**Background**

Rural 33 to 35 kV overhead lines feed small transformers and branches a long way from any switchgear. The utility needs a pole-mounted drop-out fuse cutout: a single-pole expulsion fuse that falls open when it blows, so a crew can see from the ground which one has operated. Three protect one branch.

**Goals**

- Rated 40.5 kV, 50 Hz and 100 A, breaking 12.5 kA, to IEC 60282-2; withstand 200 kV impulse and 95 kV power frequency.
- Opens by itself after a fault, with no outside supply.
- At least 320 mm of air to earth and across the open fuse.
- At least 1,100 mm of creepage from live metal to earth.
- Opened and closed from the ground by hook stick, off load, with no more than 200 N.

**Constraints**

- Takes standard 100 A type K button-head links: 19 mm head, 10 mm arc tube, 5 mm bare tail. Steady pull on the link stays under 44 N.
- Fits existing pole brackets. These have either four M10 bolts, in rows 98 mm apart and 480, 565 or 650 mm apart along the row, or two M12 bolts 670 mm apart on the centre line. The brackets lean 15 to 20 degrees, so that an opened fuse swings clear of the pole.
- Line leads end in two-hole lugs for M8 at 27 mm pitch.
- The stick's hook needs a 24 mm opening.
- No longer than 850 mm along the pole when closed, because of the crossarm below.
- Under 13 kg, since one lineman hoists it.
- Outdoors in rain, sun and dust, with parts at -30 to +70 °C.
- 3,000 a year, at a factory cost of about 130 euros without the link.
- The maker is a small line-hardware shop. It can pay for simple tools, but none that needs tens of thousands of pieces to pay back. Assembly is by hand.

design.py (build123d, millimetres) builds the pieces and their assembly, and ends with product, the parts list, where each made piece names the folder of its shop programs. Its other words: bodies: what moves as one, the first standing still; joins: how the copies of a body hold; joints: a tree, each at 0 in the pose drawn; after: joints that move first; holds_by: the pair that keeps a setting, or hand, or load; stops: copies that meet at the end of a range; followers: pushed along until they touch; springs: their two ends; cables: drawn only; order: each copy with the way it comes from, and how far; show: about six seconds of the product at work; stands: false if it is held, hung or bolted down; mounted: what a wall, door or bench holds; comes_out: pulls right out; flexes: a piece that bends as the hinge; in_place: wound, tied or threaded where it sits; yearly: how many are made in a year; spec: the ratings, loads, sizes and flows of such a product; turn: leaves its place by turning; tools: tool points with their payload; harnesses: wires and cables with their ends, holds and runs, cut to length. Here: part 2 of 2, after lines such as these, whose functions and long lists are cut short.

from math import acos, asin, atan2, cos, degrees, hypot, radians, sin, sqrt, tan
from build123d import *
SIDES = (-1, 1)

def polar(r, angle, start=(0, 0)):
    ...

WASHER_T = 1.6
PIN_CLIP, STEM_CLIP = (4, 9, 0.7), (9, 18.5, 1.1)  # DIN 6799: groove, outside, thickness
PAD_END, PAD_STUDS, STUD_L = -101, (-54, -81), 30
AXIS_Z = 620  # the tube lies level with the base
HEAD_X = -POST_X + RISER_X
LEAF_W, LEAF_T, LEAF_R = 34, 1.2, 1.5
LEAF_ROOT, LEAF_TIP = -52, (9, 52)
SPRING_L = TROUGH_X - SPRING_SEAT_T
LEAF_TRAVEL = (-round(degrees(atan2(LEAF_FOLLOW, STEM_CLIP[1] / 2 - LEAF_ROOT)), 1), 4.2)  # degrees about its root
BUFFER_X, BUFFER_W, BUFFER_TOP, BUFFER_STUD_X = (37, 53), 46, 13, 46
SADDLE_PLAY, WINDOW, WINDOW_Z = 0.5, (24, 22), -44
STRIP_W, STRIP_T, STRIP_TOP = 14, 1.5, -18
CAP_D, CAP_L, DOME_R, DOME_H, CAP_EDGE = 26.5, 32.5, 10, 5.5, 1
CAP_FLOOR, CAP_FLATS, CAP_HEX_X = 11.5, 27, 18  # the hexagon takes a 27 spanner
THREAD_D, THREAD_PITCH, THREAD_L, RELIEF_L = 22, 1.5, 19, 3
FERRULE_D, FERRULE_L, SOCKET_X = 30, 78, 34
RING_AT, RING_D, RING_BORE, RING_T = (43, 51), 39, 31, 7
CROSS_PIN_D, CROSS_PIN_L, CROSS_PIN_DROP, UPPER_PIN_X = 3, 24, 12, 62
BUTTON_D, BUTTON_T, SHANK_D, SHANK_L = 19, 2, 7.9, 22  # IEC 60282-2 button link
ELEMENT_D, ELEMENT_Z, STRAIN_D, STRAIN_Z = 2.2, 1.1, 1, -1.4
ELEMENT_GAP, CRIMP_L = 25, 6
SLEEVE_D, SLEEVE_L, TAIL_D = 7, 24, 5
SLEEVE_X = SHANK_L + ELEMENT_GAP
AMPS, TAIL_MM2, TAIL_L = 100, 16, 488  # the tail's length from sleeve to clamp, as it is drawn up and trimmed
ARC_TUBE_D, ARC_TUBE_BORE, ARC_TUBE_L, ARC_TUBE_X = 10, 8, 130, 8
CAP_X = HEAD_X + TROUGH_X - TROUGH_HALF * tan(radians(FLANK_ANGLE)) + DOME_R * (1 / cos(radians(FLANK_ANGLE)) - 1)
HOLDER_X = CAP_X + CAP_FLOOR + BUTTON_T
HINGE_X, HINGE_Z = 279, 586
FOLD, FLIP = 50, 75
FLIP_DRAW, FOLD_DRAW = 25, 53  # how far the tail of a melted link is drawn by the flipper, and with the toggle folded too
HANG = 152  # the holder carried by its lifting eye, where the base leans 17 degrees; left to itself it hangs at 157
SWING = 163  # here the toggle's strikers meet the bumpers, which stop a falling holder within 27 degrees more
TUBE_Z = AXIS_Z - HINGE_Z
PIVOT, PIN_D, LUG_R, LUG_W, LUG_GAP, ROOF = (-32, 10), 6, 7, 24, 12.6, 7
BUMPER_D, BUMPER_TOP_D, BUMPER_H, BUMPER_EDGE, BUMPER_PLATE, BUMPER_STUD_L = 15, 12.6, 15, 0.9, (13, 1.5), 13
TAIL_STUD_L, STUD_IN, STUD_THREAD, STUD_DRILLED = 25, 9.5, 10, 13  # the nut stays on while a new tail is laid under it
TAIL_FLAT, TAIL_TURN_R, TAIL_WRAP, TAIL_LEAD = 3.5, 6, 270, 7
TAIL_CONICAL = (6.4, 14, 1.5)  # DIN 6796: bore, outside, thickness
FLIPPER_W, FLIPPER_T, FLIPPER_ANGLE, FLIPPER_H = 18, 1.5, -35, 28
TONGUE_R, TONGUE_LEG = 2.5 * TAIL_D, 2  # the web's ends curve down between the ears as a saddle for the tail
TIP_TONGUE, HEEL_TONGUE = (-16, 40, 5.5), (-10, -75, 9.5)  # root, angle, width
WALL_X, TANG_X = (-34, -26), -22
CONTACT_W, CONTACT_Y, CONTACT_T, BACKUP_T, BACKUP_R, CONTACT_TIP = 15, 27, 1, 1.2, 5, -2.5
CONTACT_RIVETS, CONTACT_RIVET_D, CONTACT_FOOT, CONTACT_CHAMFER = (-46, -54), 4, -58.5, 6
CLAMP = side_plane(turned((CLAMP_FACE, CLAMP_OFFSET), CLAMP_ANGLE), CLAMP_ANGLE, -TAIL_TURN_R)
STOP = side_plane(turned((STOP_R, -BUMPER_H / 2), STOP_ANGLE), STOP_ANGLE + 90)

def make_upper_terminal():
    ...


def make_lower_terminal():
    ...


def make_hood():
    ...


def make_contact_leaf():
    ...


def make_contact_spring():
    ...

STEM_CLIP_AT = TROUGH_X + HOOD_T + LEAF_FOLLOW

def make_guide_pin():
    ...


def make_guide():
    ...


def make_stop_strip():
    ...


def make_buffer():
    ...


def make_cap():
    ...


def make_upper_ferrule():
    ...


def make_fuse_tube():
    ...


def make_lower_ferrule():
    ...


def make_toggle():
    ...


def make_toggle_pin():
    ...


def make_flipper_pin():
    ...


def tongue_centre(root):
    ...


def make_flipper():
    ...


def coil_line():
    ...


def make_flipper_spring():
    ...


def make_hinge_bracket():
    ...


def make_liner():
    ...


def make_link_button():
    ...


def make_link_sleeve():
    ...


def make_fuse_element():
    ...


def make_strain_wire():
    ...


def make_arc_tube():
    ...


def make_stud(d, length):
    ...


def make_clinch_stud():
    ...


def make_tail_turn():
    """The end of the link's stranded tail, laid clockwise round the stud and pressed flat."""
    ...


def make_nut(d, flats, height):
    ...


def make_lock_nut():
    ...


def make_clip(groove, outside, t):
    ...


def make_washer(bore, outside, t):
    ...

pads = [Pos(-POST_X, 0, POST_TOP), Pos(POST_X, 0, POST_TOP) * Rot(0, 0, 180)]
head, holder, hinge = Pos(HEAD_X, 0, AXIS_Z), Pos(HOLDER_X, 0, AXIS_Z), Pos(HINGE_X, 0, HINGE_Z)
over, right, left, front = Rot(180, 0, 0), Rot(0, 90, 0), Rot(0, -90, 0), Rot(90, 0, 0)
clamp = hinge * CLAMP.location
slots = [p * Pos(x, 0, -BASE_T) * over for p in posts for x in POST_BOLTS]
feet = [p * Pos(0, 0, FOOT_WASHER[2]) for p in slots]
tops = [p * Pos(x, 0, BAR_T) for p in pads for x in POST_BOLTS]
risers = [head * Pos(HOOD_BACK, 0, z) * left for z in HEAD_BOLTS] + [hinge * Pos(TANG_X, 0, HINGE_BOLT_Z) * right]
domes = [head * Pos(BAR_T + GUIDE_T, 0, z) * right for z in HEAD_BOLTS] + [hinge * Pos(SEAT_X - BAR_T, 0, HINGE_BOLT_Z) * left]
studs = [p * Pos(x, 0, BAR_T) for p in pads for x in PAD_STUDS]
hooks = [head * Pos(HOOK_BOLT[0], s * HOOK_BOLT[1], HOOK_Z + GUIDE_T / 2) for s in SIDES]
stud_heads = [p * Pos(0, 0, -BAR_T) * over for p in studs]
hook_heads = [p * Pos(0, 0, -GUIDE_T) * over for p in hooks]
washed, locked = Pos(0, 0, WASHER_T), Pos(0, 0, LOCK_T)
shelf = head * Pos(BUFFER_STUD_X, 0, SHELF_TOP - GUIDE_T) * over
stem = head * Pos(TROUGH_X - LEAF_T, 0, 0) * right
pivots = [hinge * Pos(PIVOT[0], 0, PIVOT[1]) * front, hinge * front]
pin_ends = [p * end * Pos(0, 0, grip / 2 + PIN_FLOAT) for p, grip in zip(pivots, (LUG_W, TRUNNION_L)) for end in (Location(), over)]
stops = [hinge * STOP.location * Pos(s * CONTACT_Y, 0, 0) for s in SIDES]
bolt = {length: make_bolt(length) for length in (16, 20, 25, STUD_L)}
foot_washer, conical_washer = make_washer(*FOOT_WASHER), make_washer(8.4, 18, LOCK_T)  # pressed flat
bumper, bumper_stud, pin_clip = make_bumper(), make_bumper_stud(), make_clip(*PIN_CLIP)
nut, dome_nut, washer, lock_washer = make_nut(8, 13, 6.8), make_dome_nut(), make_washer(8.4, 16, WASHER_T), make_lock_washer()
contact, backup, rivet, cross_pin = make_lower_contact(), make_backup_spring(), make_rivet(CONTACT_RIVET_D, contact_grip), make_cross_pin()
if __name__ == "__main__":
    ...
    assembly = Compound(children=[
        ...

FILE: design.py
        pads[0] * make_upper_terminal(),  # Upper terminal-1
        pads[1] * make_lower_terminal(),  # Lower terminal-1
        head * make_hood(),  # Hood-1
        head * make_contact_leaf(),  # Contact leaf-1
        head * Pos(-LEAF_T, 0, 0) * right * make_contact_spring(),  # Contact spring-1
        stem * make_guide_pin(),  # Guide pin-1
        stem * Pos(0, 0, -STEM_CLIP_AT) * over * make_clip(*STEM_CLIP),  # Stem clip-1
        head * make_guide(),  # Guide-1
        head * make_stop_strip(),  # Stop strip-1
        head * make_buffer(),  # Buffer-1
        hinge * make_hinge_bracket(),  # Hinge bracket-1
        *[hinge * Pos(0, s * CONTACT_Y, 0) * contact for s in SIDES],  # Lower contact
        *[hinge * Pos(0, s * CONTACT_Y, 0) * backup for s in SIDES],  # Backup spring
        *[p * bumper for p in stops],  # Bumper
        *[p * bumper_stud for p in stops],  # Bumper stud
        Pos(CAP_X, 0, AXIS_Z) * front * make_cap(),  # Cap-1
        holder * make_upper_ferrule(),  # Upper ferrule-1
        holder * Pos(SOCKET_X, 0, 0) * make_fuse_tube(),  # Fuse tube-1
        holder * Pos(SOCKET_X, 0, 0) * make_liner(),  # Liner-1
        hinge * make_lower_ferrule(),  # Lower ferrule-1
        hinge * make_toggle(),  # Toggle-1
        hinge * make_flipper(),  # Flipper-1
        hinge * make_flipper_spring(),  # Flipper spring-1
        holder * make_link_button(),  # Link button-1
        holder * Pos(SHANK_L - CRIMP_L, 0, ELEMENT_Z) * make_fuse_element(),  # Fuse element-1
        holder * Pos(SHANK_L - CRIMP_L, 0, STRAIN_Z) * make_strain_wire(),  # Strain wire-1
        holder * Pos(SLEEVE_X, 0, 0) * make_link_sleeve(),  # Link sleeve-1
        holder * Pos(ARC_TUBE_X, 0, 0) * make_arc_tube(),  # Arc tube-1
        *[p * locked * bolt[16] for p in feet],  # Foot bolt
        *[p * foot_washer for p in slots],  # Foot washer
        *[p * locked * bolt[20] for p in tops],  # Post bolt
        *[p * locked * bolt[25] for p in risers],  # Riser bolt
        *[p * washed * bolt[STUD_L] for p in stud_heads],  # Terminal bolt
        *[p * washed * bolt[16] for p in hook_heads],  # Hook bolt
        *[p * dome_nut for p in domes],  # Dome nut
        *[p * locked * nut for p in [s * washed for s in studs] + hooks],  # Nut
        *[p * washer for p in stud_heads + studs + hook_heads],  # Washer
        *[p * lock_washer for p in feet + tops + hooks],  # Lock washer
        *[p * conical_washer for p in risers + [s * washed for s in studs]],  # Conical washer
        head * Pos(BUFFER_STUD_X, 0, WINDOW_Z + STRIP_T) * over * make_clinch_stud(),  # Buffer stud-1
        shelf * make_washer(5.3, 15, 1),  # Buffer washer-1
        shelf * Pos(0, 0, 1) * make_lock_nut(),  # Buffer nut-1
        *[hinge * Pos(WALL_X[0], s * CONTACT_Y, z) * left * rivet for s in SIDES for z in CONTACT_RIVETS],  # Contact rivet
        holder * Pos(UPPER_PIN_X, -CROSS_PIN_L / 2, -CROSS_PIN_DROP) * front * cross_pin,  # Cross pin-1
        hinge * Pos(PIVOT[0], -CROSS_PIN_L / 2, TUBE_Z - CROSS_PIN_DROP) * front * cross_pin,  # Cross pin-2
        pivots[0] * make_toggle_pin(),  # Toggle pin-1
        pivots[1] * make_flipper_pin(),  # Flipper pin-1
        *[p * pin_clip for p in pin_ends],  # Pin clip
        clamp * Pos(0, 0, TAIL_STUD_L - STUD_IN) * make_stud(6, TAIL_STUD_L),  # Tail stud-1
        clamp * make_tail_turn(),  # Link tail-1
        clamp * Pos(0, 0, TAIL_FLAT) * make_washer(6.4, 18, WASHER_T),  # Tail washer-1
        clamp * Pos(0, 0, TAIL_FLAT) * washed * make_washer(*TAIL_CONICAL),  # Tail conical washer-1
        clamp * Pos(0, 0, TAIL_FLAT + TAIL_CONICAL[2]) * washed * make_nut(6, 10, 5.2),  # Tail nut-1
    ])


def at_head(x, z, y=0):
    return [HEAD_X + x, y, AXIS_Z + z]


def at_hinge(x, z, y=0):
    return [HINGE_X + x, y, HINGE_Z + z]


def on_tongue(tongue, angle):
    """The middle of the tail, so far round a tongue of the flipper."""
    return at_hinge(*polar(TONGUE_R + TAIL_D / 2, FLIPPER_ANGLE + 90 + angle, tongue_centre(tongue[0])))


def copies(name, *numbers):
    return [f"{name}-{n}" for n in numbers]


def put(names, way, travel):
    return {"put": names, "from": list(way), "travel": travel}


def made(name, material, finish, **more):
    return {name: {"folder": name.lower().replace(" ", "_"), "material": material, "finish": finish, **more}}


def stainless(bought, **more):
    return {"bought": bought, "material": "stainless steel 304", "finish": "stainless steel", **more}


def link_part(material, finish, grams):
    return {"bought": "expulsion fuse link IEC 60282-2, 40.5 kV, 100 A type K, button head", "material": material, "finish": finish, "grams": grams}


def cap_thread(male, start, end):
    return {"male": male, "d": THREAD_D, "pitch": THREAD_PITCH, "from": [start, 0, 0], "to": [end, 0, 0]}


def post_steps(n):
    return {"group": f"post {n}", "steps": [{"put": [f"Core rod-{n}"]}, put([f"Foot fitting-{n}"], -Z, 50), put([f"End fitting-{n}"], Z, 40),
                                            {"put": [f"Housing-{n}"], "in_place": "poured"}]}  # injected in a mould


X, Y, Z = Vector(1, 0, 0), Vector(0, 1, 0), Vector(0, 0, 1)
TAIL_WAY = [on_tongue(TIP_TONGUE, a) for a in (-FLIPPER_ANGLE, 0)] + [on_tongue(HEEL_TONGUE, HEEL_TONGUE[1] * k / 3) for k in range(4)]
TAIL_START = [HOLDER_X + SLEEVE_X + SLEEVE_L, 0, AXIS_Z]
TAIL_END = Vector(at_hinge(0, 0)) + CLAMP.from_local_coords((TAIL_TURN_R, TAIL_LEAD, TAIL_FLAT / 2))
COIL_ENDS = [Vector(at_hinge(0, 0)) + coil_line() @ end for end in (0, 1)]
LINK_HEAD = ["Link button-1", "Fuse element-1", "Strain wire-1", "Arc tube-1"]
FITTINGS = ("Foot fitting", "End fitting")
BUMPER = "rubber buffer with stud 15 x 15, M4 x 13, EPDM 70 Shore A"

product = {
    "name": "40.5 kV drop-out fuse cutout",
    "yearly": 3000,
    "pieces": {
        **made("Base", "mild steel S235", "zinc steel"),
        **made("Rating plate", "aluminium 5052-H32", "aluminium"),
        **made("Core rod", "pultruded GRP", "#cfd3a8 plastic"),
        **made("Foot fitting", "steel C45", "zinc steel", set=True),
        **made("End fitting", "steel C45", "zinc steel", set=True),
        **made("Housing", "silicone HTV", "#cf211c plastic"),
        **made("Upper terminal", "copper ETP", "tin"),
        **made("Lower terminal", "copper ETP", "tin"),
        **made("Hood", "mild steel S235", "zinc steel"),
        **made("Contact leaf", "copper CuCr1Zr", "silver"),  # age-hardened strip, like the lower contacts; steel springs press both
        **made("Contact spring", "stainless spring steel 301", "stainless steel"),
        **made("Guide pin", "stainless steel 304", "stainless steel", set=True),
        **made("Guide", "mild steel S235", "zinc steel"),
        **made("Stop strip", "stainless steel 304", "stainless steel"),
        **made("Buffer", "rubber EPDM", "black rubber"),
        **made("Hinge bracket", "bronze CuAl10", "brass"),
        **made("Lower contact", "copper CuCr1Zr", "silver"),
        **made("Backup spring", "stainless spring steel 301", "stainless steel"),
        **made("Cap", "brass C360", "brass", threads=[cap_thread(False, CAP_FLOOR + RELIEF_L, CAP_L)]),  # silver on dome and floor
        **made("Upper ferrule", "brass CC754S", "brass", threads=[cap_thread(True, 0, THREAD_L)]),
        **made("Fuse tube", "insulation winding", "#596178 paint"),  # glass cloth and epoxy
        **made("Lower ferrule", "brass CC754S", "brass"),
        **made("Toggle", "brass CC754S", "brass"),  # silver on the lobes and the clamp face
        **made("Flipper", "stainless steel 304", "stainless steel"),
        **made("Flipper spring", "stainless spring steel 301", "stainless steel", flexible=True),
        **made("Toggle pin", "stainless steel 304", "stainless steel"),
        **made("Flipper pin", "stainless steel 304", "stainless steel"),
        # Liner and arc tube give the gas that quenches the arc
        "Liner": {"bought": "vulcanised fibre tube 17 x 13", "material": "vulcanised fibre", "finish": "#8a5a3a plastic", "grams": 55},
        "Link button": link_part("copper", "tin", 14),
        "Fuse element": link_part("fine silver", "silver", 1.5),
        "Strain wire": link_part("nichrome", "stainless steel", 0.2),
        "Link sleeve": link_part("copper", "tin", 6),
        "Arc tube": link_part("vulcanised fibre", "#b98a4c plastic", 5),
        # The link's tail is one wire from sleeve to clamp: this is its last turn, and the rest is the harness below
        "Link tail": {"bought": "stranded tinned copper wire 16 mm2", "material": "copper", "finish": "tin", "grams": 5},
        "Bumper": {"bought": BUMPER, "material": "rubber EPDM", "finish": "black rubber", "grams": 2.4},
        "Bumper stud": stainless(BUMPER, grams=2.8, threads=[{"male": True, "d": 4, "pitch": 0.7, "from": [0, 0, 0], "to": [0, 0, -BUMPER_STUD_L]}]),
        "Foot bolt": stainless("ISO4017 M8x16"),
        "Foot washer": stainless("large washer ISO7093 M8, 24 x 2", grams=6.3),
        "Post bolt": stainless("ISO4017 M8x20"),
        "Riser bolt": stainless("ISO4017 M8x25"),
        "Terminal bolt": stainless("ISO4017 M8x30"),
        "Hook bolt": stainless("ISO4017 M8x16"),
        "Dome nut": stainless("DIN1587 M8"),
        "Nut": stainless("ISO4032 M8"),
        "Washer": stainless("ISO7089 M8"),
        "Lock washer": stainless("spring lock washer M8, DIN 127 B, 8.1 x 14.8 x 2", grams=1.6),
        "Conical washer": stainless("conical spring washer M8, DIN 6796, 8.4 x 18 x 2", grams=3.1),
        "Buffer stud": stainless("STUD M5x20", material="stainless steel 420"),
        "Buffer washer": stainless("large washer ISO7093 M5, 15 x 1", grams=1.2),
        "Buffer nut": stainless("ISO7040 M5"),
        "Contact rivet": {"bought": "RIVET 4x10.2", "material": "copper", "finish": "copper"},
        "Cross pin": stainless("slotted spring pin ISO 8752 3 x 24, heavy duty, stainless", grams=0.8, flexible=True),
        "Pin clip": stainless("DIN6799 4", material="stainless spring steel 301"),
        "Stem clip": stainless("DIN6799 9", material="stainless spring steel 301"),
        "Tail stud": stainless(f"ROD M6x{TAIL_STUD_L}"),
        "Tail washer": stainless("large washer ISO7093 M6, 18 x 1.6", grams=2.8),
        "Tail conical washer": stainless("conical spring washer M6, DIN 6796, 6.4 x 14 x 1.5", grams=1.4),  # follows the strands as they settle
        "Tail nut": {"bought": "ISO4032 M6", "material": "brass", "finish": "brass"},
    },
    "bodies": {
        "frame": ["Base-1"],
        "toggle": ["Toggle-1", "Flipper pin-1", "Pin clip-3", "Pin clip-4", "Flipper spring-1",
                   "Tail stud-1", "Link tail-1", "Tail washer-1", "Tail conical washer-1", "Tail nut-1"],
        "holder": ["Fuse tube-1", "Liner-1", "Upper ferrule-1", "Lower ferrule-1", "Cap-1", "Cross pin-1", "Cross pin-2", "Toggle pin-1",
                   "Pin clip-1", "Pin clip-2", *LINK_HEAD],
        "sleeve": ["Link sleeve-1"],
        "flipper": ["Flipper-1"],
        "latch": ["Contact leaf-1", "Guide pin-1", "Stem clip-1"],  # the leaf's foot stays bolted, and only the rest bends
    },
    "joins": [
        ["Rating plate-1", "Base-1", "glue"],
        *[[f"{fitting}-{n}", f"Core rod-{n}", "crimp"] for fitting in FITTINGS for n in (1, 2)],
        *[[f"Housing-{n}", f"{insert}-{n}", "overmould"] for insert in ("Core rod", *FITTINGS) for n in (1, 2)],
        ["Guide pin-1", "Contact leaf-1", "stake"],
        ["Buffer stud-1", "Stop strip-1", "press"],
        ["Liner-1", "Fuse tube-1", "glue"],  # by the tube's own resin, as it is wound and cured on the liner
        *[[piece, "Fuse tube-1", "glue"] for piece in ("Upper ferrule-1", "Lower ferrule-1")],
        ["Cross pin-1", "Upper ferrule-1", "press"],
        ["Cross pin-2", "Lower ferrule-1", "press"],
        ["Tail stud-1", "Toggle-1", "glue"],  # screwed in with thread lock
    ],
    "joints": [
        # The latch holds the holder only when it is closed; open, it swings freely and lifts out at HANG
        {"name": "swing", "type": "hinge", "on": "frame", "moves": "toggle", "at": at_hinge(0, 0), "axis": Y, "range": [0, SWING],
         "holds_by": ["Contact leaf-1", "Cap-1"]},
        # The link's tail holds the flipper against its spring until the element melts
        {"name": "flip", "type": "hinge", "on": "toggle", "moves": "flipper", "at": at_hinge(0, 0), "axis": Y, "range": [0, FLIP],
         "after": {"draw": FLIP_DRAW}},
        # Catch and tail hold the toggle together. The catch opens by itself once the tail is free, and the toggle
        # then folds from the closed position, swinging as it does so
        {"name": "fold", "type": "hinge", "on": "toggle", "moves": "holder", "at": at_hinge(*PIVOT), "axis": -Y, "range": [0, FOLD],
         "after": {"draw": FOLD_DRAW, "flip": FLIP, "swing": 90}, "holds_by": ["Flipper-1", "Lower ferrule-1"]},
        # The strain wire holds the sleeve until a fault melts it. Flipper and toggle then draw sleeve and tail down the bore;
        # gas and the fall expel them the rest of the way, which is left off
        {"name": "draw", "type": "slide", "on": "holder", "moves": "sleeve", "at": TAIL_START, "axis": X, "range": [0, FOLD_DRAW],
         "comes_out": True, "holds_by": ["Strain wire-1", "Link sleeve-1"]},
        {"name": "latch", "type": "hinge", "on": "frame", "moves": "latch", "at": at_head(-LEAF_T / 2, LEAF_ROOT), "axis": -Y,
         "range": LEAF_TRAVEL, "flexes": "Contact leaf-1"},
    ],
    "followers": [{"joint": "latch", "between": ["Contact leaf-1", "Cap-1"], "toward": -1}],
    "stops": [
        {"joint": "swing", "at": 0, "between": ["Cap-1", "Buffer-1"]},
        {"joint": "swing", "at": SWING, "between": ["Toggle-1", "Bumper-1"]},
        {"joint": "flip", "at": 0, "between": ["Flipper-1", "Lower ferrule-1"]},
        {"joint": "flip", "at": FLIP, "between": ["Flipper-1", "Toggle-1"]},
        {"joint": "fold", "at": 0, "between": ["Lower ferrule-1", "Toggle-1"]},
        {"joint": "fold", "at": FOLD, "between": ["Lower ferrule-1", "Toggle-1"]},
        {"joint": "latch", "at": LEAF_TRAVEL[0], "between": ["Stem clip-1", "Hood-1"]},
    ],
    "springs": [
        {"copy": "Contact spring-1", "from": ["frame", at_head(-LEAF_T, 0)], "to": ["latch", at_head(SPRING_L - LEAF_T, 0)]},
        # A torsion spring: 450 Nmm with the link loaded, 140 Nmm at the anvil
        {"copy": "Flipper spring-1", "from": ["toggle", COIL_ENDS[0]], "to": ["flipper", COIL_ENDS[1]]},
    ],
    # The link's tail is the only wire; line, load and earth leads are the installer's. It has no slack, clip or sleeving:
    # its tension holds the flipper, and it must fly free when the element melts
    "harnesses": [{
        "name": "Fuse link", "after": "Link sleeve-1",
        "ends": {"sleeve": {"on": "Link sleeve-1", "by": "lead", "at": TAIL_START, "out": X},
                 # A lug would not pass the bore: the bare end is threaded first, then wound round the stud
                 "clamp": {"on": "Tail stud-1", "drawn": "Link tail-1", "by": "screw", "at": TAIL_END, "out": CLAMP.y_dir,
                           "after": "Link tail-1", "fitted_in_place": True}},
        "runs": [["sleeve", TAIL_L, *TAIL_WAY, "clamp"]],
        "cables": [{"kind": f"1x{TAIL_MM2} fine-stranded bare tinned copper rope, light grey", "d": TAIL_D, "from": "sleeve", "to": "clamp",
                    "cores": [["LOAD", "1", "1", "bare", AMPS]]}]}],
    "order": [
        {"put": ["Base-1"]},
        put(["Rating plate-1"], Z, 10),
        post_steps(1), put(["@post 1"], Z, 20),
        post_steps(2), put(["@post 2"], Z, 20),
        put(["Upper terminal-1", "Lower terminal-1"], Z, 20),
        put(copies("Lock washer", 5, 6, 7, 8), Z, 20), put(copies("Post bolt", 1, 2, 3, 4), Z, 30),
        # The jig holds the risers while the foot bolts are drawn tight
        put(copies("Foot washer", 1, 2, 3, 4), -Z, 30), put(copies("Lock washer", 1, 2, 3, 4), -Z, 30), put(copies("Foot bolt", 1, 2, 3, 4), -Z, 45),
        put(copies("Washer", 1, 2, 3, 4), -Z, 10), put(copies("Terminal bolt", 1, 2, 3, 4), -Z, 35),
        put(copies("Washer", 5, 6, 7, 8), Z, 30), put(copies("Conical washer", 4, 5, 6, 7), Z, 30), put(copies("Nut", 1, 2, 3, 4), Z, 30),
        {"group": "contact", "steps": [{"put": ["Contact leaf-1"]}, put(["Guide pin-1"], -X, 10), put(["Contact spring-1"], -X, 30),
                                       put(["Hood-1"], -X, 30), put(["Stem clip-1"], Z, 20)]},
        put(["@contact"], -X, 40),
        {"group": "strip", "steps": [{"put": ["Stop strip-1"]}, put(["Buffer stud-1"], Z, 25)]},
        {"group": "buffer", "steps": [{"put": ["Buffer-1"]}, {"put": ["@strip"], "path": [[0, 0, 18.7], [20, 0, 0]]}]},
        {"group": "guide", "steps": [
            {"put": ["Guide-1"]}, put(copies("Washer", 9, 10), -Z, 10), put(copies("Hook bolt", 1, 2), -Z, 20),
            put(copies("Lock washer", 9, 10), Z, 20), put(copies("Nut", 5, 6), Z, 20),
            put(["@buffer"], Z, 100), put(["Buffer washer-1"], -Z, 15), put(["Buffer nut-1"], -Z, 15)]},
        put(["@guide"], X, 40),
        put(copies("Conical washer", 1, 2), -X, 10), put(copies("Riser bolt", 1, 2), -X, 30), put(copies("Dome nut", 1, 2), X, 20),
        {"group": "bracket", "steps": [
            {"put": ["Hinge bracket-1"]}, put(copies("Backup spring", 1, 2), Z, 80), put(copies("Lower contact", 1, 2), Z, 80),
            put(copies("Contact rivet", 1, 2, 3, 4), -X, 20), *[put([f"Bumper-{n}", f"Bumper stud-{n}"], STOP.z_dir, 40) for n in (1, 2)]]},
        put(["@bracket"], X, 30),
        put(["Conical washer-3"], X, 10), put(["Riser bolt-3"], X, 30), put(["Dome nut-3"], -X, 20),
        {"group": "toggle", "steps": [{"put": ["Toggle-1"]}, put(["Tail stud-1"], CLAMP.z_dir, 15), put(["Flipper spring-1"], Z, 30),
                                      put(["Flipper-1"], Z, 35), put(["Flipper pin-1"], -Y, 100), put(copies("Pin clip", 3, 4), -X, 12)]},
        {"group": "holder", "steps": [
            {"put": ["Liner-1"]}, {"put": ["Fuse tube-1"], "in_place": "wound"}, put(["Upper ferrule-1"], -X, 50), put(["Lower ferrule-1"], X, 50),
            put(copies("Cross pin", 1, 2), -Y, 35), {"put": ["@toggle"], "path": [[4.5, 0, 0], [0, 0, -45]]},
            put(["Toggle pin-1"], -Y, 55), put(copies("Pin clip", 1, 2), -X, 15), put([*LINK_HEAD, "Link sleeve-1"], -X, 150), put(["Cap-1"], -X, 25),
            {"put": ["Link tail-1"], "in_place": "wound"},
            *[put([name], CLAMP.z_dir, 20) for name in ("Tail washer-1", "Tail conical washer-1", "Tail nut-1")]]},
        # The cap pushes the leaf aside as the holder closes
        {"put": ["@holder"], "turn": {"at": at_hinge(0, 0), "axis": Y, "angle": HANG}, "path": [[-28, 0, 0], [0, 0, 70]]},
    ],
    "show": [
        {"move": {"flip": FLIP, "draw": FLIP_DRAW}, "seconds": 0.6},
        {"move": {"swing": FOLD, "fold": FOLD, "draw": FOLD_DRAW}, "seconds": 0.9},
        {"move": {"swing": SWING, "fold": 0, "draw": FLIP_DRAW}, "seconds": 1.4},
        {"move": {"flip": 0, "draw": 0}, "seconds": 0.6},
        {"move": {"swing": 0}, "seconds": 1.8},
    ],
    "stands": False,
    "mounted": ["Base-1"],  # bolted to the pole's bracket, and earthed by a lug on an end slot
    "spec": {
        "volts": 40500, "amps": AMPS, "hz": 50, "ka": 12.5, "bil_kv": 200, "watts_lost": 13, "cooling": "AN", "ip": 0,
        "use": "outdoor", "celsius": [-30, 70], "size": [762, 120, 690], "grams": 11400,
        "mates": [[bolt, "stud M8"] for bolt in copies("Terminal bolt", 1, 2, 3, 4)],
        "swap": {"pull": -X, "grip": "Toggle-1", "release": "swing", "live": True, "tools": True},  # by hook stick, off load
        "loads": [{"on": "Upper ferrule-1", "newtons": 200, "way": s * Z,  # the stick's closing push and opening pull
                   "at": [HOLDER_X + RING_AT[0], 0, AXIS_Z + RING_AT[1] + RING_D / 2]} for s in SIDES],
    },
}
